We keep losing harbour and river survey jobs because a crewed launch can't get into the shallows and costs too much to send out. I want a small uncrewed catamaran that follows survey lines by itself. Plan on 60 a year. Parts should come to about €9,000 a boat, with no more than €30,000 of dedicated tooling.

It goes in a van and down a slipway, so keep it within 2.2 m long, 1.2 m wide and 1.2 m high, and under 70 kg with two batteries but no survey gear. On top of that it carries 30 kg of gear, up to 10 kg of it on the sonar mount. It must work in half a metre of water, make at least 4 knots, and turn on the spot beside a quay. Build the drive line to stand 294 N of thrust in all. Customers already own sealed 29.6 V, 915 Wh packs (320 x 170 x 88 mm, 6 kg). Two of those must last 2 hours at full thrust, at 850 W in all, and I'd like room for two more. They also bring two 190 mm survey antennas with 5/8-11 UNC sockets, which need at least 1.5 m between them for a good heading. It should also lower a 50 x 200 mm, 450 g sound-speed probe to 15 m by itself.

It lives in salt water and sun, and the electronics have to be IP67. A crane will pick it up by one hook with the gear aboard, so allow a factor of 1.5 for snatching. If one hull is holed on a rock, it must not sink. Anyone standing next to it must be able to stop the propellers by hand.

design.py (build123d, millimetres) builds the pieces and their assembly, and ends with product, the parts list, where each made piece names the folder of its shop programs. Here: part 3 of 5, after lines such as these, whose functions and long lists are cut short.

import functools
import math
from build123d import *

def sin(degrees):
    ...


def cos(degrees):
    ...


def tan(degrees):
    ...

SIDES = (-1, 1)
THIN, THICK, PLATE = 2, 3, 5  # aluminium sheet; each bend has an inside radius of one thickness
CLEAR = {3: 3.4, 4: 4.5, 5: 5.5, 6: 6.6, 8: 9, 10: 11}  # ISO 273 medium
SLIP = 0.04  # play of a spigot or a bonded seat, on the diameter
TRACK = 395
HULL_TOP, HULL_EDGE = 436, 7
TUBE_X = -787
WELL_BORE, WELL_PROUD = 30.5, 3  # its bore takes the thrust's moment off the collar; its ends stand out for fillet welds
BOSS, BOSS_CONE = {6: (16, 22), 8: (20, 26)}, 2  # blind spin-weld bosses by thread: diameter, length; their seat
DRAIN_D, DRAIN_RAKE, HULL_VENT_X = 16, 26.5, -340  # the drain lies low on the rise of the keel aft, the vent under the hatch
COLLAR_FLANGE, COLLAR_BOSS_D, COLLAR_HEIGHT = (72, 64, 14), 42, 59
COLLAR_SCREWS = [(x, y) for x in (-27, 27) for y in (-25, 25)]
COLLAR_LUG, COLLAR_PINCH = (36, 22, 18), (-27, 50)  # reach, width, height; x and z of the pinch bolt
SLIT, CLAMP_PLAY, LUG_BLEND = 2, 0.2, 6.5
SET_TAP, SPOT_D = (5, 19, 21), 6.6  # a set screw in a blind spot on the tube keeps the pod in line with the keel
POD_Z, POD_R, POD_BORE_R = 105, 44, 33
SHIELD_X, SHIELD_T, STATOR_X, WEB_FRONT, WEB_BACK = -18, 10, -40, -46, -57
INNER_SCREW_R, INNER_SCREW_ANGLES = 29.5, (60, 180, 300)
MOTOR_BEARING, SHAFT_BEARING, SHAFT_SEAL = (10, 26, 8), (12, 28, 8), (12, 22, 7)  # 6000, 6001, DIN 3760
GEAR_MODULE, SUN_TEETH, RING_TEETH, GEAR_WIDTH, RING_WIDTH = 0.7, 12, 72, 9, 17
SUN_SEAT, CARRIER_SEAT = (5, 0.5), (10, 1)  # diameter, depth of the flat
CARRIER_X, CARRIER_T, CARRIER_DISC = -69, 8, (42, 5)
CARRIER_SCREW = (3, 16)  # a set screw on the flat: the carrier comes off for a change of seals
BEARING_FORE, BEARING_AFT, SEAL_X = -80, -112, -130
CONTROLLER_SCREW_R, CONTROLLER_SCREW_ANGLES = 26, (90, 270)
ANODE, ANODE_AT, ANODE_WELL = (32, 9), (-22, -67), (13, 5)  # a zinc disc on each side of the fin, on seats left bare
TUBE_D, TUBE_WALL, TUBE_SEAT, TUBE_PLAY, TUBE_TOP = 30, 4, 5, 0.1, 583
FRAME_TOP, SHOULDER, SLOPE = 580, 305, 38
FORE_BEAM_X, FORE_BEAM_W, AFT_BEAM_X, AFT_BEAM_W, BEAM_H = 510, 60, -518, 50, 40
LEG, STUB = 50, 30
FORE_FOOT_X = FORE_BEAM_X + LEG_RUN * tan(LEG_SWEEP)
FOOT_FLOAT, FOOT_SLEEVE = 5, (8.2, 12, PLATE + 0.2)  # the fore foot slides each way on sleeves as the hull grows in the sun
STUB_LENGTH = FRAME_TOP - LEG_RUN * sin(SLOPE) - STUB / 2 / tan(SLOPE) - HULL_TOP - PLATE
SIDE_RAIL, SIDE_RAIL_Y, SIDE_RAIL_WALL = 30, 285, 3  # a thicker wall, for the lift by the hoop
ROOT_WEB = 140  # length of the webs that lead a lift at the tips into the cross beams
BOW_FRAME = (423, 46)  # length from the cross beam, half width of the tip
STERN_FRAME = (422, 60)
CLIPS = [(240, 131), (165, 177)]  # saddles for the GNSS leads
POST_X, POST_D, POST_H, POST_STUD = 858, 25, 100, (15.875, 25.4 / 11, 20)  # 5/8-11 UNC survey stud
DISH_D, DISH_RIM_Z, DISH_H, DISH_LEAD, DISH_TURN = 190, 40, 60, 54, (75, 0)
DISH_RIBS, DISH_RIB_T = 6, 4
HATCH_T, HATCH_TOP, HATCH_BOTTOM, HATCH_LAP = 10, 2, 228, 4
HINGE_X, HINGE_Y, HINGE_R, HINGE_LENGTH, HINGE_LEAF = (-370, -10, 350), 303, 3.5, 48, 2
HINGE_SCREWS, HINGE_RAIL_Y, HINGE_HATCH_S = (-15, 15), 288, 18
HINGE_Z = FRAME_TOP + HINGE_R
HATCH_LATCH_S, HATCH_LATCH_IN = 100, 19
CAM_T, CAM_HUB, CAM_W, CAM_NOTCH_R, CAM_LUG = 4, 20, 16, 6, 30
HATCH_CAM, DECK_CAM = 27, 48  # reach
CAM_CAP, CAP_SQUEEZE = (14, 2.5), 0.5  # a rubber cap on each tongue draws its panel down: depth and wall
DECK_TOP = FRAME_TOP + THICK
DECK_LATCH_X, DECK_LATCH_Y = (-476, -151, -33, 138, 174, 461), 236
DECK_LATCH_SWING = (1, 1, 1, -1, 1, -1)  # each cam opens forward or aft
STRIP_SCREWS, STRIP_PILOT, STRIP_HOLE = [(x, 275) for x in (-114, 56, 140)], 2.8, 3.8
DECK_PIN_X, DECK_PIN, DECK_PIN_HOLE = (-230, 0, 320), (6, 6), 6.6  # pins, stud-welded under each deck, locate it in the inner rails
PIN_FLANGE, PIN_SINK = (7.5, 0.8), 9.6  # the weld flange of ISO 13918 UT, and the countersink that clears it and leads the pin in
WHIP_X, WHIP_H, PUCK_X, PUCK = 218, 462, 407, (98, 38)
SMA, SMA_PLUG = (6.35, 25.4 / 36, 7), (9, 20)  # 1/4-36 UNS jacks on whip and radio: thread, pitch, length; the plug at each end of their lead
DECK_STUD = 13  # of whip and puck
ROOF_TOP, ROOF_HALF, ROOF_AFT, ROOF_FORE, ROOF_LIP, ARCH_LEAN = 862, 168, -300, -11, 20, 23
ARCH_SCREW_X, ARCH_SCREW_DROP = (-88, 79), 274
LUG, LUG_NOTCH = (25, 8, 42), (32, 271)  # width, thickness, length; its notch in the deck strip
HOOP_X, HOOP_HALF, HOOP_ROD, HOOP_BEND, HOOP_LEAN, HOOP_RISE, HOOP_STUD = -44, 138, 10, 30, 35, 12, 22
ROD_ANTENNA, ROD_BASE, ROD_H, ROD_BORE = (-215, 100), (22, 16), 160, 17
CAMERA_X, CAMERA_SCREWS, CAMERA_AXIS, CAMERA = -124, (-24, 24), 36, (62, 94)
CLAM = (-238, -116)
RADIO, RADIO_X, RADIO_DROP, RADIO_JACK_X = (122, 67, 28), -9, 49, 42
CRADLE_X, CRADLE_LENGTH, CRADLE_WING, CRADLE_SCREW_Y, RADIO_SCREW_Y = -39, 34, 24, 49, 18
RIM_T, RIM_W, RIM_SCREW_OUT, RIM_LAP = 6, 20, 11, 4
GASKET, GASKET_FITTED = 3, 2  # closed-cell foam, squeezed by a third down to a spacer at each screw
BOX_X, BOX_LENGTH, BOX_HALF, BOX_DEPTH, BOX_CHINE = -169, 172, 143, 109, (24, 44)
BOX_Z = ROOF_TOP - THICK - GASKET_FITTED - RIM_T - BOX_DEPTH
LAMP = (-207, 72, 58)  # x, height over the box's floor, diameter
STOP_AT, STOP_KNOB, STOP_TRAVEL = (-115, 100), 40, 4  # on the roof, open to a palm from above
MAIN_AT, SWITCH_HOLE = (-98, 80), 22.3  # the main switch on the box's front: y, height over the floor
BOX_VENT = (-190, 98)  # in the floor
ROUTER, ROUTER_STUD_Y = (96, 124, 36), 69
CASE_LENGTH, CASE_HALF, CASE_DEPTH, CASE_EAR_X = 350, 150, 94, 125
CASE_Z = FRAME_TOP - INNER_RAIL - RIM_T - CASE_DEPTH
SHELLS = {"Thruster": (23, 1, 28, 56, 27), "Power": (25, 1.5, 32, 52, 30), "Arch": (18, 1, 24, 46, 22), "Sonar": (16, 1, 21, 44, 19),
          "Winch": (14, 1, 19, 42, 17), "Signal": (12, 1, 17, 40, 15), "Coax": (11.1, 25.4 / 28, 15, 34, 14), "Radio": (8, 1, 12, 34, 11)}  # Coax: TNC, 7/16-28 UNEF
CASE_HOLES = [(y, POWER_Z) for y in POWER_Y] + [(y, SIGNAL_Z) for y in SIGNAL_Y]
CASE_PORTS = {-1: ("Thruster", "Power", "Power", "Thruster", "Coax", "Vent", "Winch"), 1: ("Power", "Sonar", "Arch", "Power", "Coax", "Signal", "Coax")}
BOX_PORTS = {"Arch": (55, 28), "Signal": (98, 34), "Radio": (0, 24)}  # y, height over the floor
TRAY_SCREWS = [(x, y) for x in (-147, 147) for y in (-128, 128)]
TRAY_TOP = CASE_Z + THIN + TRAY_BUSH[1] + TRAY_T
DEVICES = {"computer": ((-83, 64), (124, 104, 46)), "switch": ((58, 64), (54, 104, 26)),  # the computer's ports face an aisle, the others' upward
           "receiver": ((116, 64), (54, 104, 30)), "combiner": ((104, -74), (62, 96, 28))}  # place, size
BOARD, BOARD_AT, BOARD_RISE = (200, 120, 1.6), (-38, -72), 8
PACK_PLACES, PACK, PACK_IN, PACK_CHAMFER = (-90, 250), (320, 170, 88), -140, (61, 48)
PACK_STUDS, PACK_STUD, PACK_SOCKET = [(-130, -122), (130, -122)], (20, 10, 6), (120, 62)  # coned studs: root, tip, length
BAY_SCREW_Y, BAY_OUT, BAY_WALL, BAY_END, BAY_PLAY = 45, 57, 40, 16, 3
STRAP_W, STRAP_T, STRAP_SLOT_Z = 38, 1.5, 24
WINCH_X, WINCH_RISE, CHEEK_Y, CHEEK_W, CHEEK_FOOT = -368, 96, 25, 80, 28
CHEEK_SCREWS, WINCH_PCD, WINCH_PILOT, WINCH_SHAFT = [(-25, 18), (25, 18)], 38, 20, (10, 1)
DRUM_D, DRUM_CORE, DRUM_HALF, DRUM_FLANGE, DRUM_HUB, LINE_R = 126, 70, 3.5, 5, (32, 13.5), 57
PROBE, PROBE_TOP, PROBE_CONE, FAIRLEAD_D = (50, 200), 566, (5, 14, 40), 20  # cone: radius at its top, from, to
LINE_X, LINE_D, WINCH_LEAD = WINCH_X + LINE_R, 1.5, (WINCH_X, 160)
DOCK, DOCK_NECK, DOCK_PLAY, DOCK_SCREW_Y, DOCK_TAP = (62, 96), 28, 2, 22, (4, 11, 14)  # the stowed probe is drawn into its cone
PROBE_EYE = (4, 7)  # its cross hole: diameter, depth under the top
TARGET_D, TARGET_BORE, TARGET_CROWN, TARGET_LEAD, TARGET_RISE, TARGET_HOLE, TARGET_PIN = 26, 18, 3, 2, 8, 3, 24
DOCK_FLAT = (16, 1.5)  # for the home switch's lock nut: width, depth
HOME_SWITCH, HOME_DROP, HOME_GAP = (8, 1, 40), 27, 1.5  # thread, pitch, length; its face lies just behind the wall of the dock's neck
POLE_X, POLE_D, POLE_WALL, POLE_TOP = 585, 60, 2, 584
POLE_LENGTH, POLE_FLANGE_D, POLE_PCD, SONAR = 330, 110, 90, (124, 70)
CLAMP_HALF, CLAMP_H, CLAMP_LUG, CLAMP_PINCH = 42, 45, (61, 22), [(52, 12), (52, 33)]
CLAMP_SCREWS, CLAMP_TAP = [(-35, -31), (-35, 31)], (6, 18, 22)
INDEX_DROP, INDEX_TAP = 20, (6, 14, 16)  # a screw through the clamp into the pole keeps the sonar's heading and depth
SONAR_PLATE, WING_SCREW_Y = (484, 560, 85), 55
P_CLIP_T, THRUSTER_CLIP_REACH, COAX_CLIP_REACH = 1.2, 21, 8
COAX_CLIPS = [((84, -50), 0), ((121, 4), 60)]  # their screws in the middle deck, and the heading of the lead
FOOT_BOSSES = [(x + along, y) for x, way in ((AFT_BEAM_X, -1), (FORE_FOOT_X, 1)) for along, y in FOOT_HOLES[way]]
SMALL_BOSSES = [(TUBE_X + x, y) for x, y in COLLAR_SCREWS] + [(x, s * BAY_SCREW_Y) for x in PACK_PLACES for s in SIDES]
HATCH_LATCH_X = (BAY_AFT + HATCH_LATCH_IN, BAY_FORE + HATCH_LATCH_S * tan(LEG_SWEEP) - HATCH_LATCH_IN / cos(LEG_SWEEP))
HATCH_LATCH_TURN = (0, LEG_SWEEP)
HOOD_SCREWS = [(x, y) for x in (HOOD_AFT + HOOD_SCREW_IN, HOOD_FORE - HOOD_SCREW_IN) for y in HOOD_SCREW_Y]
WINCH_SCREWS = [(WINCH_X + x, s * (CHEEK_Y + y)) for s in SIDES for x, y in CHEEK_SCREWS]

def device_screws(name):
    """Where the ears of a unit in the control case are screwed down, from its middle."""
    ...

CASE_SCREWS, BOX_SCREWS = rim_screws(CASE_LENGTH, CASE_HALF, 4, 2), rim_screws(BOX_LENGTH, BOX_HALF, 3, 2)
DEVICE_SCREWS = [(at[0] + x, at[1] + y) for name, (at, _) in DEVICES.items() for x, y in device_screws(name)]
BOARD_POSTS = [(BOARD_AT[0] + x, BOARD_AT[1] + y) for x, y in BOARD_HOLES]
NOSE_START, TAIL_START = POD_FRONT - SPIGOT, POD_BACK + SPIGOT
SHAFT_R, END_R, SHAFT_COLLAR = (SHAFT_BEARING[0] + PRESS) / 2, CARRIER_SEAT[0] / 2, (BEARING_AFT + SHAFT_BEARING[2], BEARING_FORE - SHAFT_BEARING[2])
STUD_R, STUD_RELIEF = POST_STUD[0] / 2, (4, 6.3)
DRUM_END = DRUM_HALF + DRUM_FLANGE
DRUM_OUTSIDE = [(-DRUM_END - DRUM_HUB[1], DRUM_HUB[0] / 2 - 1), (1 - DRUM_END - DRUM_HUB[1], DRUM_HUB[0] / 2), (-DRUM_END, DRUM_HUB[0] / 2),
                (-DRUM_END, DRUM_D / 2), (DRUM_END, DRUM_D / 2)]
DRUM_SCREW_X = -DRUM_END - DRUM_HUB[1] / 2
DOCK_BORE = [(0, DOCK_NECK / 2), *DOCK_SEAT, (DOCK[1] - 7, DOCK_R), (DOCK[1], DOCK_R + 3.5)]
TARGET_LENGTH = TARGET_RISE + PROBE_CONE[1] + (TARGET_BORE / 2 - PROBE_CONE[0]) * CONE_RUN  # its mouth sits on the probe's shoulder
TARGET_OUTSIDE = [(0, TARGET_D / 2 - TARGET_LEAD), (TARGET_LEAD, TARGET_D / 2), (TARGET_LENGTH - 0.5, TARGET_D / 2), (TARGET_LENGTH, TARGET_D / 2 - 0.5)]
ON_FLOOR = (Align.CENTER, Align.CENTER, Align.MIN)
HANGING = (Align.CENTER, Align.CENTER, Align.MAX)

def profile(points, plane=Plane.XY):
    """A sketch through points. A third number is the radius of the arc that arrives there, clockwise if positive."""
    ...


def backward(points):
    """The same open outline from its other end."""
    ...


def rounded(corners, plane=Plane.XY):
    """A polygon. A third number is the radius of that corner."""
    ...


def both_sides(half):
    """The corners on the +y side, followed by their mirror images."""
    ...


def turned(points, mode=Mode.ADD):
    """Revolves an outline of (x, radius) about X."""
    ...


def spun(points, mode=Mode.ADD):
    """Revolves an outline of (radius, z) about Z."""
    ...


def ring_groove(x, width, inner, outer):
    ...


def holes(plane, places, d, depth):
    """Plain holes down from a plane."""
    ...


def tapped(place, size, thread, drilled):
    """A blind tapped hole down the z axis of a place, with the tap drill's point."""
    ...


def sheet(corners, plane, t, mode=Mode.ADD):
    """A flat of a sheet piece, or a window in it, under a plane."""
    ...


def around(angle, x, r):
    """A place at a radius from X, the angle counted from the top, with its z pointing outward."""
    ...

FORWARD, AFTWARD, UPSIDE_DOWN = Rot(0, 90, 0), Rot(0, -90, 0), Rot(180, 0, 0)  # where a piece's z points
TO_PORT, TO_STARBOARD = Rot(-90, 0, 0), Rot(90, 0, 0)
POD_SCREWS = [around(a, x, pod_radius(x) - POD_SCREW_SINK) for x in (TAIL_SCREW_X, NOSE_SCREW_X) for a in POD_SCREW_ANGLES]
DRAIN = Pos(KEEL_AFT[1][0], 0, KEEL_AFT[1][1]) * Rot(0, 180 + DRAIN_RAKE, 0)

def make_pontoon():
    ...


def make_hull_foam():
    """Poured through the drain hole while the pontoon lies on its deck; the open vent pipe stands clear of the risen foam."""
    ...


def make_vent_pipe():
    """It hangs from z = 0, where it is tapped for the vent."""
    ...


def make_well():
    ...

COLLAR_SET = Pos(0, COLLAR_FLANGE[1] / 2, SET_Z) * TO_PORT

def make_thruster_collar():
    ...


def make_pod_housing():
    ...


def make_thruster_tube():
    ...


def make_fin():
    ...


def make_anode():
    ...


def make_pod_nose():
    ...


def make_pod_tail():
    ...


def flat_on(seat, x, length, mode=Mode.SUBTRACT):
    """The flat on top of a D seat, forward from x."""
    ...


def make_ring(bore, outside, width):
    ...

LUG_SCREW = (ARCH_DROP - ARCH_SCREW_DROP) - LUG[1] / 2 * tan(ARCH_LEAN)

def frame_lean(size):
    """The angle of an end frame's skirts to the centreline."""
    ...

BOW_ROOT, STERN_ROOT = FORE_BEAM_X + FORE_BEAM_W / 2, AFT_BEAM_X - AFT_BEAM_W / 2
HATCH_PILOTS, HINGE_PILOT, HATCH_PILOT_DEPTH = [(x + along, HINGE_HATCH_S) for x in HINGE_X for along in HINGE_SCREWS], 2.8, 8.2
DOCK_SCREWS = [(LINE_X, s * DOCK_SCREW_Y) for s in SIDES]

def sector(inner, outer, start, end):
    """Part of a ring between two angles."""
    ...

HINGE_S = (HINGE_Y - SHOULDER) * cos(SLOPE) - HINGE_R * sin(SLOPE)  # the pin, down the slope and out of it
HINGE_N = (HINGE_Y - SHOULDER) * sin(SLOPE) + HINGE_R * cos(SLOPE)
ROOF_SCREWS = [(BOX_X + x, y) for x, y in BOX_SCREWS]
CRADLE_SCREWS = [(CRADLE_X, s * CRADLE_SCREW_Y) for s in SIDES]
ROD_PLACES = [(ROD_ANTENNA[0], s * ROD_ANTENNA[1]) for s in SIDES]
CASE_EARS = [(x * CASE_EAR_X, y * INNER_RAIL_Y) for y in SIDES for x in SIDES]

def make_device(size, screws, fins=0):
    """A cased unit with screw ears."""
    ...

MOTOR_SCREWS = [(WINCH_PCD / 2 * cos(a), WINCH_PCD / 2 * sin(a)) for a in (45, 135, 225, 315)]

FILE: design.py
def make_winch_drum():
    bore = WINCH_SHAFT[0] / 2
    with BuildPart() as drum:
        turned([(DRUM_OUTSIDE[0][0], bore)] + DRUM_OUTSIDE + [(DRUM_END, bore)])
        ring_groove(-DRUM_HALF, 2 * DRUM_HALF, DRUM_CORE / 2, DRUM_D)
        holes(Plane.XY.offset(DRUM_HUB[0] / 2), [(DRUM_SCREW_X, 0)], 5, DRUM_HUB[0] / 2)
    return drum.part


def make_winch_motor():
    """A 52 mm planetary gearmotor; its face is z = 0 and its pilot points to +z."""
    pilot = (WINCH_PILOT - 0.2) / 2
    with BuildPart() as motor:
        spun([(0, -108), (22, -108), (24, -106), (24, -46), (26, -46), (26, 0), (pilot, 0), (pilot, THICK), (0, THICK)])
        holes(Plane.XY.offset(THICK), [(0, 0)], WINCH_SHAFT[0] + 0.1, 24 + THICK)
        holes(Plane.XY, MOTOR_SCREWS, 4, 10)
    return motor.part


def make_winch_shaft():
    """The gearmotor's output along X, with a flat for the drum's set screw."""
    r = WINCH_SHAFT[0] / 2
    with BuildPart() as shaft:
        turned([(-CHEEK_Y - 7, 0), (-CHEEK_Y - 7, r - 0.5), (-CHEEK_Y - 6.5, r), (CHEEK_Y + 26.9, r), (CHEEK_Y + 26.9, 0)])
        flat_on(WINCH_SHAFT, DRUM_SCREW_X - 5, 10)
    return shaft.part


def make_winch_bush():
    """Its flange lies between cheek and drum, so that it can't creep out."""
    bore, seat = WINCH_SHAFT[0] / 2 + 0.05, WINCH_PILOT / 2 + 0.045
    with BuildPart() as bush:
        spun([(bore, -2.5), (13, -2.5), (13, 0), (seat, 0), (seat, 4.2), (seat - 0.3, 4.5), (bore, 4.5)])
    return bush.part

def make_probe():
    """A sound-speed probe: a suspension eye, the pressure housing and a guard round the sensor."""
    r, length = PROBE[0] / 2, PROBE[1]
    with BuildPart() as probe:
        spun([(0, 0), (4, 0), (PROBE_CONE[0], -PROBE_CONE[1]), (r, -PROBE_CONE[2]), (r, 2 - length), (r - 2, -length), (r - 3, -length), (r - 3, 44 - length),
              (5, 44 - length), (5, 14 - length), (0, 14 - length)])
        with Locations((0, r - 4, 22 - length), (0, 4 - r, 22 - length)):
            Box(24, 16, 30, mode=Mode.SUBTRACT)
        holes(Plane.XZ.offset(r), [(0, -PROBE_EYE[1])], PROBE_EYE[0], 2 * r)
    return probe.part


TARGET_CROSS = Pos(TARGET_RISE + PROBE_EYE[1], TARGET_D / 2, 0) * TO_PORT


def make_probe_target():
    """From its crown at x = 0 downward along +x; the line is knotted under the crown."""
    line, bore = TARGET_HOLE / 2, TARGET_BORE / 2
    with BuildPart() as target:
        turned([(0, line), *TARGET_OUTSIDE, (TARGET_LENGTH, bore), (TARGET_CROWN, bore), (TARGET_CROWN, line)])
        holes(Plane(TARGET_CROSS), [(0, 0)], PROBE_EYE[0], TARGET_D)
    return target.part


DOCK_TAPS = [Pos(0, s * DOCK_SCREW_Y, 0) * AFTWARD for s in SIDES]
DOCK_SWITCH = around(180, HOME_DROP, DOCK[0] / 2 - DOCK_FLAT[1])


def make_probe_dock():
    """Hangs under the fairlead, from x = 0 downward along +x: a bell mouth, a guide for the probe's body and a cone for its shoulder."""
    with BuildPart() as dock:
        turned([(0, DOCK[0] / 2), (DOCK[1], DOCK[0] / 2)] + backward(DOCK_BORE))
        for place in DOCK_TAPS:
            tapped(place, *DOCK_TAP)
        with Locations((HOME_DROP, 0, -DOCK[0] / 2)):
            Box(DOCK_FLAT[0], DOCK[0], 2 * DOCK_FLAT[1], mode=Mode.SUBTRACT)
        holes(Plane(DOCK_SWITCH), [(0, 0)], HOME_SWITCH[0], DOCK[0] / 2)
    return dock.part


# ---------------------------------------------------------------- sonar mount

CLAMP_INDEX = Pos(0, CLAMP_HALF, CLAMP_H - INDEX_DROP) * TO_PORT
POLE_INDEX = Pos(0, POLE_D / 2, POLE_LENGTH - POLE_TOP + FRAME_TOP - INDEX_DROP) * TO_PORT


def clamp_outline():
    back = BOW_ROOT - POLE_X
    with BuildSketch() as sketch:
        Circle(CLAMP_HALF)
        add(rounded([(back, -CLAMP_HALF, 4), (0, -CLAMP_HALF), (0, CLAMP_HALF), (back, CLAMP_HALF, 4)]))
        with Locations((CLAMP_LUG[0] / 2, 0)):
            RectangleRounded(CLAMP_LUG[0], CLAMP_LUG[1], 3)
        fillet([v for v in sketch.vertices() if v.X > CLAMP_HALF / 2 and abs(math.hypot(v.X, v.Y) - CLAMP_HALF) < 1e-6], LUG_BLEND)
    return sketch.sketch


def make_sonar_clamp():
    with BuildPart() as clamp:
        extrude(clamp_outline(), amount=CLAMP_H)
        holes(Plane.XY.offset(CLAMP_H), [(0, 0)], POLE_D + CLAMP_PLAY, CLAMP_H)
        holes(Plane.XZ.offset(CLAMP_HALF), CLAMP_PINCH, CLEAR[6], 2 * CLAMP_HALF)
        Box(CLAMP_LUG[0], SLIT, CLAMP_H, align=(Align.MIN, Align.CENTER, Align.MIN), mode=Mode.SUBTRACT)
        for x, y in CLAMP_SCREWS:
            tapped(Pos(x, y, CLAMP_H), *CLAMP_TAP)
        tapped(CLAMP_INDEX, *INDEX_TAP)
    return clamp.part


def make_sonar_plate():
    """Lies on the fore beam and carries the clamp; the origin is on the pole's axis."""
    aft, fore, half = SONAR_PLATE[0] - POLE_X, SONAR_PLATE[1] - POLE_X, SONAR_PLATE[2]
    top = Plane.XY.offset(PLATE)
    with BuildPart() as plate:
        sheet(both_sides([(aft, half, 6), (BOW_ROOT - POLE_X - 3, half, 6), (fore, CLAMP_HALF, 6)]), top, PLATE)
        holes(top, [(0, 0)], POLE_D + 4, PLATE)
        holes(top, CLAMP_SCREWS + [(FORE_BEAM_X - POLE_X, s * WING_SCREW_Y) for s in SIDES], CLEAR[6], PLATE)
    return plate.part


def make_sonar_pole():
    with BuildPart() as pole:
        add(make_ring(POLE_D - 2 * POLE_WALL, POLE_D, POLE_LENGTH))
        holes(Plane(POLE_INDEX), [(0, 0)], CLEAR[6], 2 * POLE_WALL)
    return pole.part


SONAR_SCREWS = [(POLE_PCD / 2 * cos(a), POLE_PCD / 2 * sin(a)) for a in (45, 135, 225, 315)]


def make_pole_flange():
    with BuildPart() as disc:
        Cylinder(POLE_FLANGE_D / 2, PLATE, align=ON_FLOOR)
        holes(Plane.XY.offset(PLATE), [(0, 0)], POLE_D - 20, PLATE)
        holes(Plane.XY.offset(PLATE), SONAR_SCREWS, CLEAR[6], PLATE)
    return disc.part


def make_sonar():
    r, height = SONAR[0] / 2, SONAR[1]
    with BuildPart() as sonar:
        spun([(0, 14), (10, 14), (12, 0), (r - 5, 0), (r, -5, 5), (r, 12 - height), (r - 12, -height, 12), (0, -height)])
        holes(Plane.XY, SONAR_SCREWS, 6, 14)
    return sonar.part


def make_wing_screw():
    with BuildPart() as screw:
        spun([(0, -18), (3, -18), (3, 0), (9, 0), (9, 4), (6, 8), (6, 28), (0, 28)])
        with Locations((0, 0, 31)):
            Box(52, 10, 8)
        fillet(screw.edges().filter_by(Axis.Y).group_by(Axis.Z)[-1], 3)
    return screw.part


# ---------------------------------------------------------------- antennas, lamps and other bought fittings

def make_gnss_antenna():
    r, rim = DISH_D / 2 - 5, DISH_RIM_Z
    with BuildPart() as antenna:
        spun([(STUD_R, 0), (15, 0), (18, 10), (52, 24), (r - 6, rim - 5), (r, rim - 4), (r, rim + 8), (r - 8, rim + 14, -9), (0, DISH_H, -560),
              (0, POST_STUD[2] + 3), (STUD_R, POST_STUD[2] + 3)])
        for k in range(DISH_RIBS):
            extrude(Rot(0, 0, 360 * (k + 0.5) / DISH_RIBS) * profile([(12, 1), (16, 1), (66, 29), (12, 29)], Plane.XZ), amount=DISH_RIB_T / 2, both=True)
        extrude(profile([(24, 30), (24, 13), (DISH_LEAD + 9, 16), (DISH_LEAD + 17, 32)], Plane.XZ), amount=10, both=True)  # housing of the socket
        with Locations((DISH_LEAD, 0, 30)):  # TNC plug
            Cylinder(7, 22, align=HANGING)
    return antenna.part


def make_gnss_bumper():
    r, rim = DISH_D / 2, DISH_RIM_Z
    with BuildPart() as bumper:
        revolve(rounded([(r - 5, rim - 4), (r, rim - 4, 3), (r, rim + 5, 3), (r - 5, rim + 5)], Plane.XZ), Axis.Z)
    return bumper.part


def make_rod_base():
    r, height = ROD_BASE[0] / 2, ROD_BASE[1]
    with BuildPart() as base:
        spun([(0, -16), (8, -16), (8, 0), (r, 0), (r, 4), (r - 1.5, 5), (r - 1.5, 7), (r, 8), (r, height),
              (ROD_BORE / 2, height), (ROD_BORE / 2, height + 12), (0, height + 12)])
    return base.part


def make_rod_antenna():
    with BuildPart() as rod:
        spun([(0, ROD_BASE[1]), (10.5, ROD_BASE[1]), (10.5, ROD_H - 19), (12, ROD_H - 19), (12, ROD_H - 2), (10, ROD_H, -2), (0, ROD_H)])
        holes(Plane.XY.offset(ROD_H - 4), [(0, 0)], ROD_BORE + SLIP, ROD_H)
    return rod.part


def make_whip():
    with BuildPart() as whip:
        spun([(0, -DECK_STUD), (6, -DECK_STUD), (6, 0), (18, 0), (18, 7), (15, 11), (7, 12), (5, 22), (1.3, 26), (1, WHIP_H - 6), (2.2, WHIP_H - 5),
              (2.2, WHIP_H), (0, WHIP_H)])
        with Locations((0, 0, -DECK_STUD)):
            Cylinder(SMA[0] / 2, SMA[2], align=HANGING)
        with Locations(*[Rot(0, 0, turn) * Pos(17, 0, 3.5) * FORWARD for turn in (45, 135, 225, 315)]):  # heads of the screws that hold its cap
            Cylinder(2.5, 3, align=ON_FLOOR)
    return whip.part


def make_puck():
    r, height = PUCK[0] / 2, PUCK[1]
    with BuildPart() as puck:
        spun([(0, -DECK_STUD), (6, -DECK_STUD), (6, 0), (r, 0), (r, height - 20), (r - 15, height - 3, -17), (0, height, -200)])
    return puck.part


def make_camera():
    """A bullet camera with its sunshade, on a foot with a pivot; the origin is under the middle of the foot."""
    r, length = CAMERA[0] / 2, CAMERA[1]
    with BuildPart() as head:
        turned([(-14, 0), (-14, 9), (2, 9), (2, 14), (12, 16), (12, r - 8), (20, r, 8), (length - 6, r), (length - 6, r + 1), (length + 8, r + 1),
                (length + 8, r - 5), (length + 5, r - 5), (length + 5, 0)])
        with BuildSketch(Plane.YZ.offset(22)):
            Circle(r + 3)
            Circle(r - 1, mode=Mode.SUBTRACT)
            Rectangle(3 * r, 2 * r, align=(Align.CENTER, Align.MAX), mode=Mode.SUBTRACT)
        extrude(amount=length - 6)
    with BuildPart() as camera:
        spun([(0, 0), (33, 0), (33, 4), (31, 5), (16, 8), (14, 20), (0, 20)])
        with Locations((-6, 0, 18)):
            Box(18, 24, CAMERA_AXIS - 8, align=ON_FLOOR)
        with Locations((0, 0, CAMERA_AXIS)):
            add(head.part)
        with Locations((-18, 0, CAMERA_AXIS - 4)):  # lock wheel
            Cylinder(15, 7, rotation=(0, 90, 0))
        holes(Plane.XY.offset(5.5), [(0, y) for y in CAMERA_SCREWS], 4, 5.5)
    return camera.part


def make_lamp():
    r = LAMP[2] / 2
    with BuildPart() as lamp:
        spun([(0, -12), (6, -12), (6, 0), (r, 0), (r, 10), (r - 8, 20, -12), (0, 20)])
    return lamp.part


def make_lamp_lens():
    with BuildPart() as lens:
        spun([(0, 20), (19, 20), (0, 37, -19.2)])
    return lens.part


def make_radio():
    with BuildPart() as radio:
        Box(*RADIO, align=ON_FLOOR)
        fillet(radio.edges(), 4)
        holes(Plane.XY.offset(8), [(CRADLE_X - RADIO_X, s * RADIO_SCREW_Y) for s in SIDES], 4, 8)
        with Locations((RADIO_JACK_X - RADIO_X, 0, 0)):
            Cylinder(SMA[0] / 2, SMA[2], align=HANGING)
    return radio.part


def make_antenna_plug():
    """A knurled SMA plug as it sits on a jack whose root is z = 0."""
    r, length = SMA_PLUG[0] / 2, SMA_PLUG[1]
    with BuildPart() as plug:
        spun([(0, SMA[2]), (SMA[0] / 2, SMA[2]), (SMA[0] / 2, 2), (r, 2), (r, 11), (3, 12), (3, length), (0, length)])
    return plug.part


def make_stop_body():
    """The collar, M22 bush and contact block of a latching stop button; the panel's face is z = 0."""
    with BuildPart() as body:
        spun([(0, -34), (10, -34), (10, -14), (11, -14), (11, 0), (15, 0), (15, 8), (5.1, 8), (5.1, -2), (6.1, -2),
              (6.1, -4 - STOP_TRAVEL), (0, -4 - STOP_TRAVEL)])
    return body.part


def make_stop_knob():
    with BuildPart() as knob:
        spun([(0, -4), (6, -4), (6, -2), (5, -2), (5, 13), (STOP_KNOB / 2, 13), (STOP_KNOB / 2, 19), (0, 24, -43)])
    return knob.part


def make_main_body():
    """The collar, M22 bush and contact block of a selector switch; the panel's face is z = 0."""
    with BuildPart() as body:
        spun([(0, -34), (10, -34), (10, -14), (11, -14), (11, 0), (15, 0), (15, 8), (5.1, 8), (5.1, -4), (0, -4)])
        extrude(profile(sector(4, 8.2, -15, 105), Plane.XY.offset(-4)), amount=4, dir=(0, 0, 1), mode=Mode.SUBTRACT)
    return body.part


def make_main_knob():
    with BuildPart() as knob:
        spun([(0, -3.9), (5, -3.9), (5, 8.1), (13, 8.1), (13, 12), (0, 12)])
        extrude(profile(sector(4, 8, -15, 15), Plane.XY.offset(-3.9)), amount=3.8, dir=(0, 0, 1))
        with BuildSketch(Plane.XY.offset(12)):
            SlotOverall(24, 8, rotation=90)
        extrude(amount=14)
    return knob.part


def make_socket(kind):
    """A sealed bulkhead socket; the panel's face is z = 0."""
    thread, body = SHELLS[kind][0] / 2, SHELLS[kind][2] / 2
    with BuildPart() as socket:
        spun([(0, -15), (thread, -15), (thread, 0), (body, 0), (body, 3), (thread, 3), (thread, 13), (0, 13)])
    return socket.part


def make_socket_nut(kind):
    return make_panel_nut(SHELLS[kind][0], SHELLS[kind][4])


def make_plug(kind, cap=False):
    """A keyed plug with its coupling ring, or a sealing cap, as it sits on a socket."""
    thread, body, length = SHELLS[kind][0] / 2, SHELLS[kind][2] / 2, SHELLS[kind][3]
    back = [(body - 1, 17), (0, 17)] if cap else [(body - 2, 18), (body - 2, length - 14), (body / 2, length), (0, length)]
    with BuildPart() as plug:
        spun([(0, 13), (thread, 13), (thread, 4), (body, 4), (body, 16), *back])
    return plug.part


def make_fitting(r, height):
    """A bulkhead fitting with a low domed head: the case's vent, and the entry of the camera's lead."""
    with BuildPart() as fitting:
        spun([(0, -12), (6, -12), (6, 0), (r, 0), (r, height - 3), (r - 3, height, -3), (0, height)])
    return fitting.part


def make_grommet(hole, bore, panel=THICK, rim=(3, 2)):
    r, wide, high = hole / 2, hole / 2 + rim[0], rim[1]
    with BuildPart() as grommet:
        spun([(bore / 2, -panel - high), (wide, -panel - high), (wide, -panel), (r, -panel), (r, 0), (wide, 0), (wide, high), (bore / 2, high)])
    return grommet.part


def make_p_clip(cable, screw, reach):
    """A strap on z = 0 with its screw hole at the origin; the loop lies toward +y, and the lead passes along x."""
    loop, width = cable / 2 + P_CLIP_T, 2 * screw
    with BuildPart() as clip:
        sheet([(-screw, -screw, screw / 2), (screw, -screw, screw / 2), (screw, reach), (-screw, reach)], Plane.XY.offset(P_CLIP_T), P_CLIP_T)
        with Locations((0, reach, loop - 0.2)):
            Cylinder(loop - 0.2, width, rotation=(0, 90, 0))
            Cylinder(cable / 2, width, rotation=(0, 90, 0), mode=Mode.SUBTRACT)
        holes(Plane.XY.offset(P_CLIP_T), [(0, 0)], CLEAR[screw], P_CLIP_T)
    return clip.part


def make_cable_clip():
    """A self-adhesive saddle, hanging under z = 0; the lead passes along x."""
    with BuildPart() as clip:
        Box(20, 20, 1.5, align=HANGING)
        Box(8, 11, 10, align=HANGING)
        holes(Plane.YZ.offset(4), [(0, -5)], 6, 8)
    return clip.part


def make_leak_sensor():
    with BuildPart() as sensor:
        Box(12, 30, 4, align=ON_FLOOR)
    return sensor.part


def make_eye_bolt():
    with BuildPart() as eye:
        spun([(0, -20), (4, -20), (4, 0), (10, 0), (10, 4), (6, 11), (0, 11)])
        with Locations((0, 0, 24)):
            Torus(15.5, 4, rotation=(90, 0, 0))
    return eye.part


def make_boss(size):
    d, length = BOSS[size]
    with BuildPart() as boss:
        spun([(0, 0), (d / 2 + BOSS_CONE, 0), (d / 2, -BOSS_CONE), (d / 2, -length), (0, -length)])
        Hole(size / 2, length - 4)
    return boss.part


def make_hull_vent():
    """It is screwed into its pipe once the foam has set; its membrane lies under the cap, behind four windows."""
    with BuildPart() as vent:
        add(make_fitting(8.5, 9))
        holes(Plane.XY.offset(5), [(0, 0)], 6, 17)
        with Locations((0, 0, 4)):
            Box(20, 3, 2, mode=Mode.SUBTRACT)
            Box(3, 20, 2, mode=Mode.SUBTRACT)
    return vent.part


def make_drain_plug():
    """As it sits when tightened: the rubber stands a tenth larger than its hole."""
    r = 1.1 * DRAIN_D / 2
    with BuildPart() as plug:
        spun([(0, -14), (r, -14), (r, 0), (r + 5, 0), (r + 5, 3), (0, 3)])
        with Locations((0, 0, 3)):
            Box(20, 4, 8, align=ON_FLOOR)
    return plug.part


# ---------------------------------------------------------------- standard parts

CAP_HEAD = {3: 5.5, 4: 7, 5: 8.5, 6: 10, 8: 13}  # ISO 4762
BUTTON_HEAD = {3: 5.7, 4: 7.6, 5: 9.5, 6: 10.5, 8: 14}  # ISO 7380
LOCK_NUT = {4: (7, 3.2, 5), 5: (8, 4.7, 6.2), 6: (10, 5.2, 7), 8: (13, 6.8, 9.2), 10: (16, 8.4, 11.4)}  # ISO 10511: flats, hexagon, overall
WASHER = {4: (4.3, 9, 0.8), 6: (6.4, 12, 1.6), 10: (10.5, 20, 2)}  # ISO 7089
WIDE_WASHER = (8.4, 24, 2)  # ISO 7093


def hexagon(flats, z, height, mode=Mode.ADD):
    with BuildSketch(Plane.XY.offset(z)) as sketch:
        RegularPolygon(flats / 2, 6, major_radius=False)
    extrude(sketch.sketch, amount=height, mode=mode)


def shank(d, length):
    return [(0, -length), (d / 2 - d / 10, -length), (d / 2, d / 10 - length), (d / 2, 0)]


def make_cap_screw(d, length):
    r = CAP_HEAD[d] / 2
    with BuildPart() as screw:
        spun(shank(d, length) + [(r, 0), (r, 0.9 * d), (r - d / 10, d), (0, d)])
        hexagon(0.8 * d, d, -0.55 * d, Mode.SUBTRACT)
    return screw.part


def make_button_screw(d, length):
    r, height = BUTTON_HEAD[d] / 2, 0.55 * d
    with BuildPart() as screw:
        spun(shank(d, length) + [(r, 0), (r, 0.15 * height), (0.42 * r, height, -1.1 * r), (0, height)])
        hexagon(0.6 * d, height, -0.6 * height, Mode.SUBTRACT)
    return screw.part


def make_countersunk_screw(d, length):
    with BuildPart() as screw:
        spun(shank(d, length)[:3] + [(d / 2, -0.62 * d), (1.12 * d, 0), (0, 0)])
        hexagon(2 * d / 3, 0, -0.4 * d, Mode.SUBTRACT)
    return screw.part


def make_hex_bolt(d, length):
    with BuildPart() as bolt:
        spun(shank(d, length) + [(0, 0)])
        hexagon(LOCK_NUT[d][0], 0, 0.7 * d)
    return bolt.part


def make_set_screw(d, length):
    with BuildPart() as screw:
        spun(shank(d, length) + [(0, 0)])
        hexagon(d / 2, 0, -0.7 * d, Mode.SUBTRACT)
    return screw.part


def make_tapping_screw(d, length):
    with BuildPart() as screw:
        spun([(0, -length), (0.1 * d, -length), (d / 2, 0.8 * d - length), (d / 2, 0), (0.95 * d, 0), (0.95 * d, 0.45 * d),
              (0.64 * d, 0.83 * d, -0.6 * d), (0, 0.83 * d)])
        with Locations((0, 0, 0.83 * d)):
            Box(d, 0.8, 1.5, align=HANGING, mode=Mode.SUBTRACT)
            Box(0.8, d, 1.5, align=HANGING, mode=Mode.SUBTRACT)
    return screw.part


def make_lock_nut(d):
    flats, body, height = LOCK_NUT[d]
    with BuildPart() as nut:
        hexagon(flats, 0, body)
        spun([(0, body), (0.47 * flats, body), (0.4 * flats, height), (0, height)])
        Hole(d / 2)
    return nut.part


def make_panel_nut(d, flats):
    with BuildPart() as nut:
        hexagon(flats, 0, 4)
        Hole(d / 2)
    return nut.part


def make_clinch_nut():
    with BuildPart() as nut:
        spun([(2.5, -0.9), (3.2, -0.9), (3.2, 0), (4.35, 0), (4.35, 2), (2.5, 2)])
    return nut.part


def make_pin(d, length):
    with BuildPart() as pin:
        Cylinder(d / 2, length, align=ON_FLOOR)
        chamfer(pin.edges().filter_by(GeomType.CIRCLE), d / 10)
    return pin.part


def make_deck_pin():
    with BuildPart() as pin:
        add(make_weld_stud(*DECK_PIN))
        Cylinder(PIN_FLANGE[0] / 2, PIN_FLANGE[1], align=ON_FLOOR)
    return pin.part


def make_weld_stud(d, length):
    with BuildPart() as stud:
        Cylinder(d / 2, length, align=ON_FLOOR)
        chamfer(stud.edges().sort_by(Axis.Z)[-1], d / 10)
    return stud.part


def make_o_ring(bore, cord):
    with BuildPart() as ring:
        Torus((bore + cord) / 2, cord / 2)
    return ring.part


def bearing_rings(bore, outside, width):
    between = bore + 0.32 * (outside - bore)
    return make_ring(bore, between, width), make_ring(between + 0.6, outside, width)


# ---------------------------------------------------------------- places

def slope(s):
    """The plane of a side's legs, from the shoulder: y runs down the slope, z out of it."""
    return Location(Plane((0, s * SHOULDER, FRAME_TOP), (s, 0, 0), (0, s * sin(SLOPE), cos(SLOPE))))


def end_of(box, length, way):
    """The inner face of a box's end plate: y up, z outward."""
    return box * Location(Plane((way * length / 2, 0, 0), (0, way, 0), (way, 0, 0)))


def behind(place, t):
    """The other face of a panel, for the nut there."""
    return place * Pos(0, 0, -t) * UPSIDE_DOWN


def facing(s):
    return Rot(0, 0, 0 if s > 0 else 180)


def hatch_range():
    """The hatch swings past upright until its lower edge leans on the arch."""
    long, out = HATCH_BOTTOM - HINGE_S, HATCH_T - HINGE_N
    gap = (HINGE_Y - ROOF_HALF) * cos(ARCH_LEAN) - (ROOF_TOP - HINGE_Z) * sin(ARCH_LEAN)
    return round(90 + SLOPE + ARCH_LEAN + math.degrees(math.asin(gap / math.hypot(long, out)) - math.atan(out / long)) - 0.1, 1)


def lead(d, finish, corners, bend=3.2):
    """A cable on the frame that runs from corner to corner, with bends of so many diameters' radius. A fourth number is that corner's radius."""
    points, radii = [Vector(*tuple(c)[:3]) for c in corners], [(*c, bend * d)[3] for c in corners]
    ways = [(b - a).normalized() for a, b in zip(points, points[1:])]
    through = [(points[0], ways[0])]
    for corner, radius, before, after in zip(points[1:], radii[1:], ways, ways[1:]):
        back = radius * tan(before.get_angle(after) / 2)
        through += [(corner - before * back, before), (corner + after * back, after)]
    through.append((points[-1], ways[-1]))
    apart = [p for k, p in enumerate(through) if k == 0 or (p[0] - through[k - 1][0]).length > 1]
    return {"d": d, "finish": finish, "through": [["frame", [round(v, 1) for v in at], [round(v, 3) for v in way]] for at, way in apart]}


def copies(name, *numbers):
    return [f"{name}-{k}" for n in numbers for k in ([n] if isinstance(n, int) else n)]


def share(k, count):
    """The numbers of the k-th set of so many copies."""
    return range((k - 1) * count + 1, k * count + 1)


def put(names, way=(0, 0, 1), travel=60):
    return {"put": [names] if isinstance(names, str) else names, "from": list(way), "travel": travel}


def z_of(place):
    return tuple(round(v, 4) for v in Plane(place).z_dir)


def fit(name, places, numbers=None, travel=35):
    """Steps that bring copies in along their own z axes."""
    ways = {}
    for k in numbers or range(1, len(places) + 1):
        ways.setdefault(z_of(places[k - 1]), []).append(f"{name}-{k}")
    return [put(names, way, travel) for way, names in ways.items()]


def thread(male, d, pitch, start, end):
    """A thread between two points, or between two heights on the piece's z axis."""
    start, end = ([0, 0, p] if isinstance(p, (int, float)) else list(p) for p in (start, end))
    return {"male": male, "d": d, "pitch": pitch, "from": start, "to": end}


def made(material, finish, *names):
    return {name: {"folder": name.lower().replace(" ", "_"), "material": material, "finish": finish} for name in names}


def bought(name, finish, material, grams, *threads, **more):
    return {"bought": name, "finish": finish, "material": material, "grams": grams, **({"threads": list(threads)} if threads else {}), **more}


def stainless(name):
    return {"bought": name, "finish": "stainless steel", "material": "stainless steel 316"}


AL_SHEET, AL_BAR, AL_TUBE, STEEL_316 = "aluminium 5052-H32", "aluminium 6061-T6", "aluminium 6063-T6", "stainless steel 316"
BLACK, DARK, GREY, PALE = "#1c1d1f plastic", "#26282b paint", "#a9abad paint", "#d2cfc9 paint"
ORANGE, WHITE, RUBBER, BRIGHT = "#ff7d1a plastic", "#f1efe8 plastic", "black rubber", "stainless steel"
MADE = {
    **made("HDPE", "#141516 plastic", "Pontoon", "Well"),
    **made("ASA", ORANGE, "Starboard hatch", "Port hatch"),
    **made("acetal (POM)", BLACK, "Thruster collar", "Sonar clamp", "Winch drum", "Probe dock"),
    **made(AL_BAR, "aluminium", "Pod housing", "Thruster tube", "Pod nose", "Pod tail", "Motor shield"),
    **made(AL_BAR, "#17181a paint", "Antenna post"),
    **made(AL_TUBE, DARK, "Fore beam", "Aft beam", "Fore leg", "Aft leg", "Fore stub", "Aft stub", "Inner rail", "Arch lug", "Sonar pole"),
    **made(AL_BAR, DARK, "Starboard rail", "Port rail"),  # the boat hangs on their welded lugs when it is lifted by the hoop
    **made(AL_SHEET, DARK, "Foot", "Bow frame", "Stern frame", "Arch", "Radio cradle", "Box tub", "Box front", "Box back", "Box rim",
           "Sonar plate", "Pole flange", "Post pad", "Fore foot", "Root web"),
    **made(AL_SHEET, GREY, "Aft deck", "Middle deck", "Fore deck", "Starboard strip", "Port strip"),
    **made(AL_SHEET, PALE, "Hood", "Hood wall"),
    **made(AL_SHEET, "aluminium", "Fin", "Battery tray", "Case tub", "Case end", "Case front", "Case rim", "Case lid", "Board tray", "Winch cheek"),
    **made("stainless steel 303", BRIGHT, "Rotor shaft"),
    **made(STEEL_316, BRIGHT, "Propeller shaft", "Hoop", "Hoop web", "Hoop collar", "Latch cam", "Deck cam"),
    **made("foam", RUBBER, "Box gasket", "Case gasket"),  # closed-cell EPDM
    **made("FR4", "green", "Power board"),
    **made("HDPE", "#141516 plastic", "Vent pipe"),
    **made(STEEL_316, BRIGHT, "Probe target"),
}

if __name__ == "__main__":
    hulls = [Pos(0, s * TRACK, 0) for s in SIDES]
    pods = [hull * Pos(TUBE_X, 0, POD_Z) for hull in hulls]
    hull_vents = [hull * Pos(HULL_VENT_X, 0, HULL_TOP + WELL_PROUD) for hull in hulls]
    collars = [hull * Pos(TUBE_X, 0, HULL_TOP) for hull in hulls]
    collar_washers = [c * Pos(x, y, COLLAR_FLANGE[2]) for c in collars for x, y in COLLAR_SCREWS]
    collar_screws = [w * Pos(0, 0, WASHER[6][2]) for w in collar_washers]
    set_tip = TUBE_D / 2 - (SPOT_D / 2 - 0.4 * SET_TAP[0]) / tan(59)
    set_screws = [c * COLLAR_SET * Pos(0, 0, set_tip + 16 - COLLAR_FLANGE[1] / 2) for c in collars]
    sonar_at = Pos(POLE_X, 0, FRAME_TOP)
    pinch_faces = ([c * Pos(COLLAR_PINCH[0], -COLLAR_LUG[1] / 2, COLLAR_PINCH[1]) * TO_STARBOARD for c in collars]
                   + [sonar_at * Pos(x, -CLAMP_LUG[1] / 2, z - CLAMP_H) * TO_STARBOARD for x, z in CLAMP_PINCH])
    pinch_washers = [w for p in pinch_faces for w in (p, behind(p, COLLAR_LUG[1]))]
    pinch_bolts, pinch_nuts = [[w * Pos(0, 0, WASHER[6][2]) for w in pinch_washers[k::2]] for k in (0, 1)]
    pod_screws = [pod * place for pod in pods for place in POD_SCREWS]
    shield_screws = [pod * around(a, SHIELD_X + SHIELD_T, INNER_SCREW_R) * FORWARD for pod in pods for a in INNER_SCREW_ANGLES]
    ring_screws = [pod * around(a, WEB_BACK - RING_WIDTH + 4, INNER_SCREW_R) * AFTWARD for pod in pods for a in INNER_SCREW_ANGLES]
    controller_screws = [pod * around(a, NOSE_START - 1.6, CONTROLLER_SCREW_R) * AFTWARD for pod in pods for a in CONTROLLER_SCREW_ANGLES]
    motor_bearings = [pod * Pos(x, 0, 0) * FORWARD for pod in pods for x in (WEB_FRONT - MOTOR_BEARING[2], SHIELD_X)]
    shaft_bearings = [pod * Pos(x, 0, 0) * FORWARD for pod in pods for x in (BEARING_AFT, SHAFT_COLLAR[1])]
    carrier_screws = [pod * Pos(CARRIER_X - CARRIER_DISC[1] / 2, 0, END_R - CARRIER_SEAT[1] + CARRIER_SCREW[1]) for pod in pods]
    fin_faces = [pod * TO_STARBOARD * Pos(*ANODE_AT, PLATE / 2) for pod in pods]
    anodes = [a for face in fin_faces for a in (face, behind(face, PLATE))]
    anode_screws, anode_nuts = [[a * Pos(0, 0, ANODE[1] - ANODE_WELL[1]) for a in anodes[k::2]] for k in (0, 1)]

    foot_top = HULL_TOP + PLATE
    foot_holes = [(s, hull * Pos(x, y, HULL_TOP), x > 0, y) for s, hull in zip(SIDES, hulls) for x, y in FOOT_BOSSES]
    sleeves = [at for _, at, fore, _ in foot_holes if fore]
    eyes = [at * Pos(0, 0, FOOT_SLEEVE[2] if fore else PLATE) for _, at, fore, y in foot_holes if not y]
    thruster_clips = [at * Pos(0, 0, PLATE) * facing(-s) for s, at, fore, y in foot_holes if s * y > 0 and not fore]
    foot_washers = [at * Pos(0, 0, FOOT_SLEEVE[2] if fore else PLATE + P_CLIP_T * (s * y > 0)) for s, at, fore, y in foot_holes if y]
    foot_bolts = [w * Pos(0, 0, WIDE_WASHER[2]) for w in foot_washers]
    coax_screws = [Pos(*at, DECK_TOP) * Rot(0, 0, heading) for at, heading in COAX_CLIPS]
    coax_clips = [behind(p, THICK) for p in coax_screws]
    stubs = {x: [Location(Plane((x, s * TRACK, foot_top + STUB_LENGTH / 2), (0, 0, 1), (-s, 0, 0))) for s in SIDES] for x in (FORE_FOOT_X, AFT_BEAM_X)}
    lug_y = ROOF_HALF + (ROOF_TOP - FRAME_TOP) * tan(ARCH_LEAN) - (THICK + LUG[1] / 2) / cos(ARCH_LEAN)
    lugs = [Location(Plane((x, s * lug_y, FRAME_TOP), (0, -s * sin(ARCH_LEAN), cos(ARCH_LEAN)), (-s, 0, 0))) for s in SIDES for x in ARCH_SCREW_X]
    arch_screws = [lug * Pos(LUG_SCREW, LUG[1] / 2 + THICK, 0) * TO_PORT for lug in lugs]
    bow, stern = Pos(BOW_ROOT, 0, FRAME_TOP), Pos(STERN_ROOT, 0, FRAME_TOP) * facing(-1)
    webs = [end * Pos(0, s * (SHOULDER - THICK / cos(frame_lean(size)) - ROOT_WEB * tan(frame_lean(size)) - THICK / 2) + THICK / 2, -THICK) * TO_STARBOARD
            for end, size in ((stern, STERN_FRAME), (bow, BOW_FRAME)) for s in SIDES]
    posts = [Pos(way * POST_X, 0, FRAME_TOP) * facing(-way) for way in SIDES]
    post_screws = [behind(post, THICK + PLATE) for post in posts]
    dishes = [post * Pos(0, 0, POST_H) * Rot(0, 0, turn) for post, turn in zip(posts, DISH_TURN)]
    clips = [end * Pos(x, y, -THICK) * Rot(0, 0, -31) for end in (stern, bow) for x, y in CLIPS]

    bays = [Pos(0, s * TRACK, HULL_TOP) for s in SIDES]
    packs = [bay * Pos(PACK_PLACES[1], 0, THIN) * facing(s) for s, bay in zip(SIDES, bays)]
    bay_screws = [bay * Pos(x, s * y, THIN) for s, bay in zip(SIDES, bays)
                  for x, y in ((PACK_PLACES[0], -BAY_SCREW_Y), (PACK_PLACES[0], BAY_SCREW_Y), (PACK_PLACES[1], -BAY_SCREW_Y))]
    strap_washers = [pack * Pos(0, BAY_SCREW_Y, STRAP_T) for pack in packs]
    strap_screws = [w * Pos(0, 0, WASHER[6][2]) for w in strap_washers]

    rail_screws = [Pos(x, s * HINGE_RAIL_Y, FRAME_TOP + HINGE_LEAF) for s in SIDES for x, _ in HATCH_PILOTS]

    leaf_screws = [slope(s) * Pos(s * x, down, -HINGE_LEAF) * UPSIDE_DOWN for s in SIDES for x, down in HATCH_PILOTS]
    strip_screws = [Pos(x, s * y, DECK_TOP) for s in SIDES for x, y in STRIP_SCREWS]
    deck_grip, hatch_grip = [held + CAM_CAP[1] - CAP_SQUEEZE for held in (THICK + SIDE_RAIL, HATCH_T + LEG)]
    wings = [slope(s) * Pos(s * x, HATCH_LATCH_S, HATCH_T) * Rot(0, 0, -s * turn) for s in SIDES for x, turn in zip(HATCH_LATCH_X, HATCH_LATCH_TURN)]
    hatch_latches = [wing * facing(s * way) for wing, (s, way) in zip(wings, [(s, way) for s in SIDES for way in SIDES])]
    deck_latches = [Pos(x, s * DECK_LATCH_Y, DECK_TOP) * Rot(0, 0, s * 90) for x in DECK_LATCH_X for s in SIDES]
    latches = hatch_latches + deck_latches
    hands = [-s * way for s in SIDES for way in SIDES] + [-s * way for way in DECK_LATCH_SWING for s in SIDES]
    grips = [hatch_grip] * len(hatch_latches) + [deck_grip] * len(deck_latches)
    latch_nuts = [behind(p, HATCH_T) for p in hatch_latches] + [behind(p, THICK) for p in deck_latches]
    cams = [p * Pos(0, 0, -grip - CAM_T / 2) * (Rot() if hand > 0 else UPSIDE_DOWN) for p, grip, hand in zip(latches, grips, hands)]
    cam_names = copies("Latch cam", share(1, len(hatch_latches))) + copies("Deck cam", share(1, len(deck_latches)))
    cam_caps = [cam * Pos(HATCH_CAM if k < len(hatch_latches) else DECK_CAM, 0, 0) for k, cam in enumerate(cams)]
    cam_washers = [behind(p, grip + CAM_T) for p, grip in zip(latches, grips)]
    cam_bolts = [w * Pos(0, 0, WASHER[4][2]) for w in cam_washers]

    roof, box, case = Pos(0, 0, ROOF_TOP), Pos(BOX_X, 0, BOX_Z), Pos(0, 0, CASE_Z)
    hoop = roof * Pos(HOOP_X, 0, 0) * Rot(0, 0, 90)
    hoop_washers = [behind(hoop * Pos(s * HOOP_HALF, 0, 0), THICK) for s in SIDES]
    hoop_nuts = [w * Pos(0, 0, WASHER[10][2]) for w in hoop_washers]
    rods = [roof * Pos(*p) for p in ROD_PLACES]
    rod_nuts = [behind(p, THICK) for p in rods]
    cradle_screws = [roof * Pos(*p) for p in CRADLE_SCREWS]
    cradle_nuts = [behind(p, THICK + THIN) for p in cradle_screws]
    radio_screws = [behind(roof * Pos(CRADLE_X, s * RADIO_SCREW_Y, -RADIO_DROP), THIN) for s in SIDES]
    camera_washers = [behind(roof * Pos(CAMERA_X, y, 0), THICK) for y in CAMERA_SCREWS]
    camera_screws = [w * Pos(0, 0, THIN) for w in camera_washers]
    lamps = [box * Pos(LAMP[0] - BOX_X, s * BOX_HALF, LAMP[1]) * Rot(-s * 90, 0, 0) for s in SIDES]
    box_front, case_ends = end_of(box, BOX_LENGTH, 1), [end_of(case, CASE_LENGTH, way) for way in SIDES]
    stop, main = roof * Pos(*STOP_AT), box_front * Pos(*MAIN_AT, THICK)
    ports = [(kind, end * Pos(way * y, z, THICK)) for way, end in zip(SIDES, case_ends) for kind, (y, z) in zip(CASE_PORTS[way], CASE_HOLES)]
    on_case = {kind: share(1, count) for kind in SHELLS if (count := [k for k, _ in ports].count(kind))}
    ports += [(kind, box_front * Pos(*at, THICK)) for kind, at in BOX_PORTS.items()]
    sockets = {kind: [place for k, place in ports if k == kind] for kind in SHELLS}
    socket_nuts = {kind: [behind(p, THICK) for p in places] for kind, places in sockets.items()}
    caps = sockets["Power"][:2]  # the inlets for a third and a fourth pack
    plugs = {**sockets, "Power": sockets["Power"][2:] + [pack * Pos(PACK_SOCKET[0], PACK_IN, PACK_SOCKET[1]) * TO_STARBOARD for pack in packs]}
    vent, clam, whip, puck = dict(ports)["Vent"], roof * Pos(*CLAM), Pos(WHIP_X, 0, DECK_TOP), Pos(PUCK_X, 0, DECK_TOP)
    antenna_plugs = [behind(whip, DECK_STUD), behind(roof * Pos(RADIO_JACK_X, 0, 0), RADIO_DROP)]
    box_vent = Pos(*BOX_VENT, BOX_Z) * UPSIDE_DOWN
    fitting_nuts = [behind(p, THIN if p in (*lamps, box_vent) else THICK) for p in (vent, clam, *lamps, whip, puck, box_vent)]
    rim_top, squeeze = CASE_DEPTH + RIM_T, (GASKET - GASKET_FITTED) / 2
    lid_screws = [case * Pos(x, y, rim_top + GASKET_FITTED + THICK) for x, y in CASE_SCREWS] + [roof * Pos(*p) for p in ROOF_SCREWS]
    case_bolts = [case * Pos(x, y, CASE_DEPTH) * UPSIDE_DOWN for x, y in CASE_EARS]
    tray_screws = [Pos(x, y, TRAY_TOP) for x, y in TRAY_SCREWS]
    device_places = [Pos(x, y, TRAY_TOP + THIN) for x, y in DEVICE_SCREWS]
    board_top = TRAY_TOP + BOARD_RISE + BOARD[2]
    board_screws = [Pos(x, y, board_top) for x, y in BOARD_POSTS]
    router_studs = [box * Pos(0, s * ROUTER_STUD_Y, THIN) for s in SIDES]

    winch_z = DECK_TOP + WINCH_RISE
    drum = Pos(WINCH_X, 0, winch_z) * Rot(0, 0, 90)
    motor = Pos(WINCH_X, CHEEK_Y + THICK, winch_z) * TO_STARBOARD
    motor_screws = [motor * Pos(x, y, THICK) for x, y in MOTOR_SCREWS]
    winch_screws = [Pos(x, y, DECK_TOP + THICK) for x, y in WINCH_SCREWS]
    winch_nuts = [behind(p, 2 * THICK) for p in winch_screws]
    hood_screws = [behind(Pos(x, y, DECK_TOP), THICK) for x, y in HOOD_SCREWS]
    dock, dock_screws = Pos(LINE_X, 0, FRAME_TOP) * FORWARD, [Pos(x, y, DECK_TOP) for x, y in DOCK_SCREWS]
    home, target = dock * around(180, HOME_DROP, TARGET_D / 2 + HOME_GAP), Pos(LINE_X, 0, PROBE_TOP + TARGET_RISE) * FORWARD
    pole_foot = Pos(POLE_X, 0, POLE_TOP - POLE_LENGTH)
    sonar_screws = [pole_foot * Pos(*p) for p in SONAR_SCREWS]
    clamp_screws = [sonar_at * Pos(x, y, PLATE) for x, y in CLAMP_SCREWS]
    index_screw = sonar_at * Pos(0, 0, -CLAMP_H) * CLAMP_INDEX
    wing_screws = [Pos(FORE_BEAM_X, s * WING_SCREW_Y, FRAME_TOP + PLATE) for s in SIDES]

    def many(piece, places):
        return [place * piece for place in places]

    def each(places, *moves):
        return [place * move for place in places for move in moves]

    motor_inner, motor_outer = bearing_rings(*MOTOR_BEARING)
    shaft_inner, shaft_outer = bearing_rings(*SHAFT_BEARING)
    units = {name: Pos(*at, TRAY_TOP) * make_device(size, device_screws(name), 9 * (name in ("computer", "combiner"))) for name, (at, size) in DEVICES.items()}

    assembly = Compound(children=[
        *many(make_pontoon(), hulls),  # Pontoon
        *many(make_well(), [Pos(0, 0, WELL_PROUD) * Location(Plane(c.position, (0, 0, -1), (0, -1, 0))) for c in collars]),  # Well
        *many(make_boss(8), each(hulls, *[Pos(x, y, HULL_TOP) for x, y in FOOT_BOSSES])),  # Foot boss
        *many(make_boss(6), each(hulls, *[Pos(x, y, HULL_TOP) for x, y in SMALL_BOSSES])),  # Deck boss
        *many(make_vent_pipe(), hull_vents),  # Vent pipe
        *many(make_hull_vent(), hull_vents),  # Hull vent
        *many(make_hull_foam(), hulls),  # Hull foam
        *many(make_drain_plug(), each(hulls, DRAIN)),  # Drain plug
        *many(make_thruster_collar(), collars),  # Thruster collar
        *many(make_ring(*WASHER[6]), collar_washers),  # Collar washer
        *many(make_button_screw(6, 30), collar_screws),  # Collar screw
        *many(make_set_screw(5, 16), set_screws),  # Collar set screw
        *many(make_ring(*WASHER[6]), pinch_washers),  # Pinch washer
        *many(make_cap_screw(6, 35), pinch_bolts),  # Pinch bolt
        *many(make_lock_nut(6), pinch_nuts),  # Pinch nut
        *many(make_pod_housing(), pods),  # Pod housing
        *many(make_thruster_tube(), each(pods, Pos(0, 0, POD_R - TUBE_SEAT))),  # Thruster tube
        *many(make_fin(), each(pods, TO_STARBOARD)),  # Fin
        *many(make_anode(), anodes),  # Anode
        *many(make_cap_screw(5, 20), anode_screws),  # Anode screw
        *many(make_lock_nut(5), anode_nuts),  # Anode nut
        *many(make_pod_nose(), pods),  # Pod nose
        *many(make_pod_tail(), pods),  # Pod tail
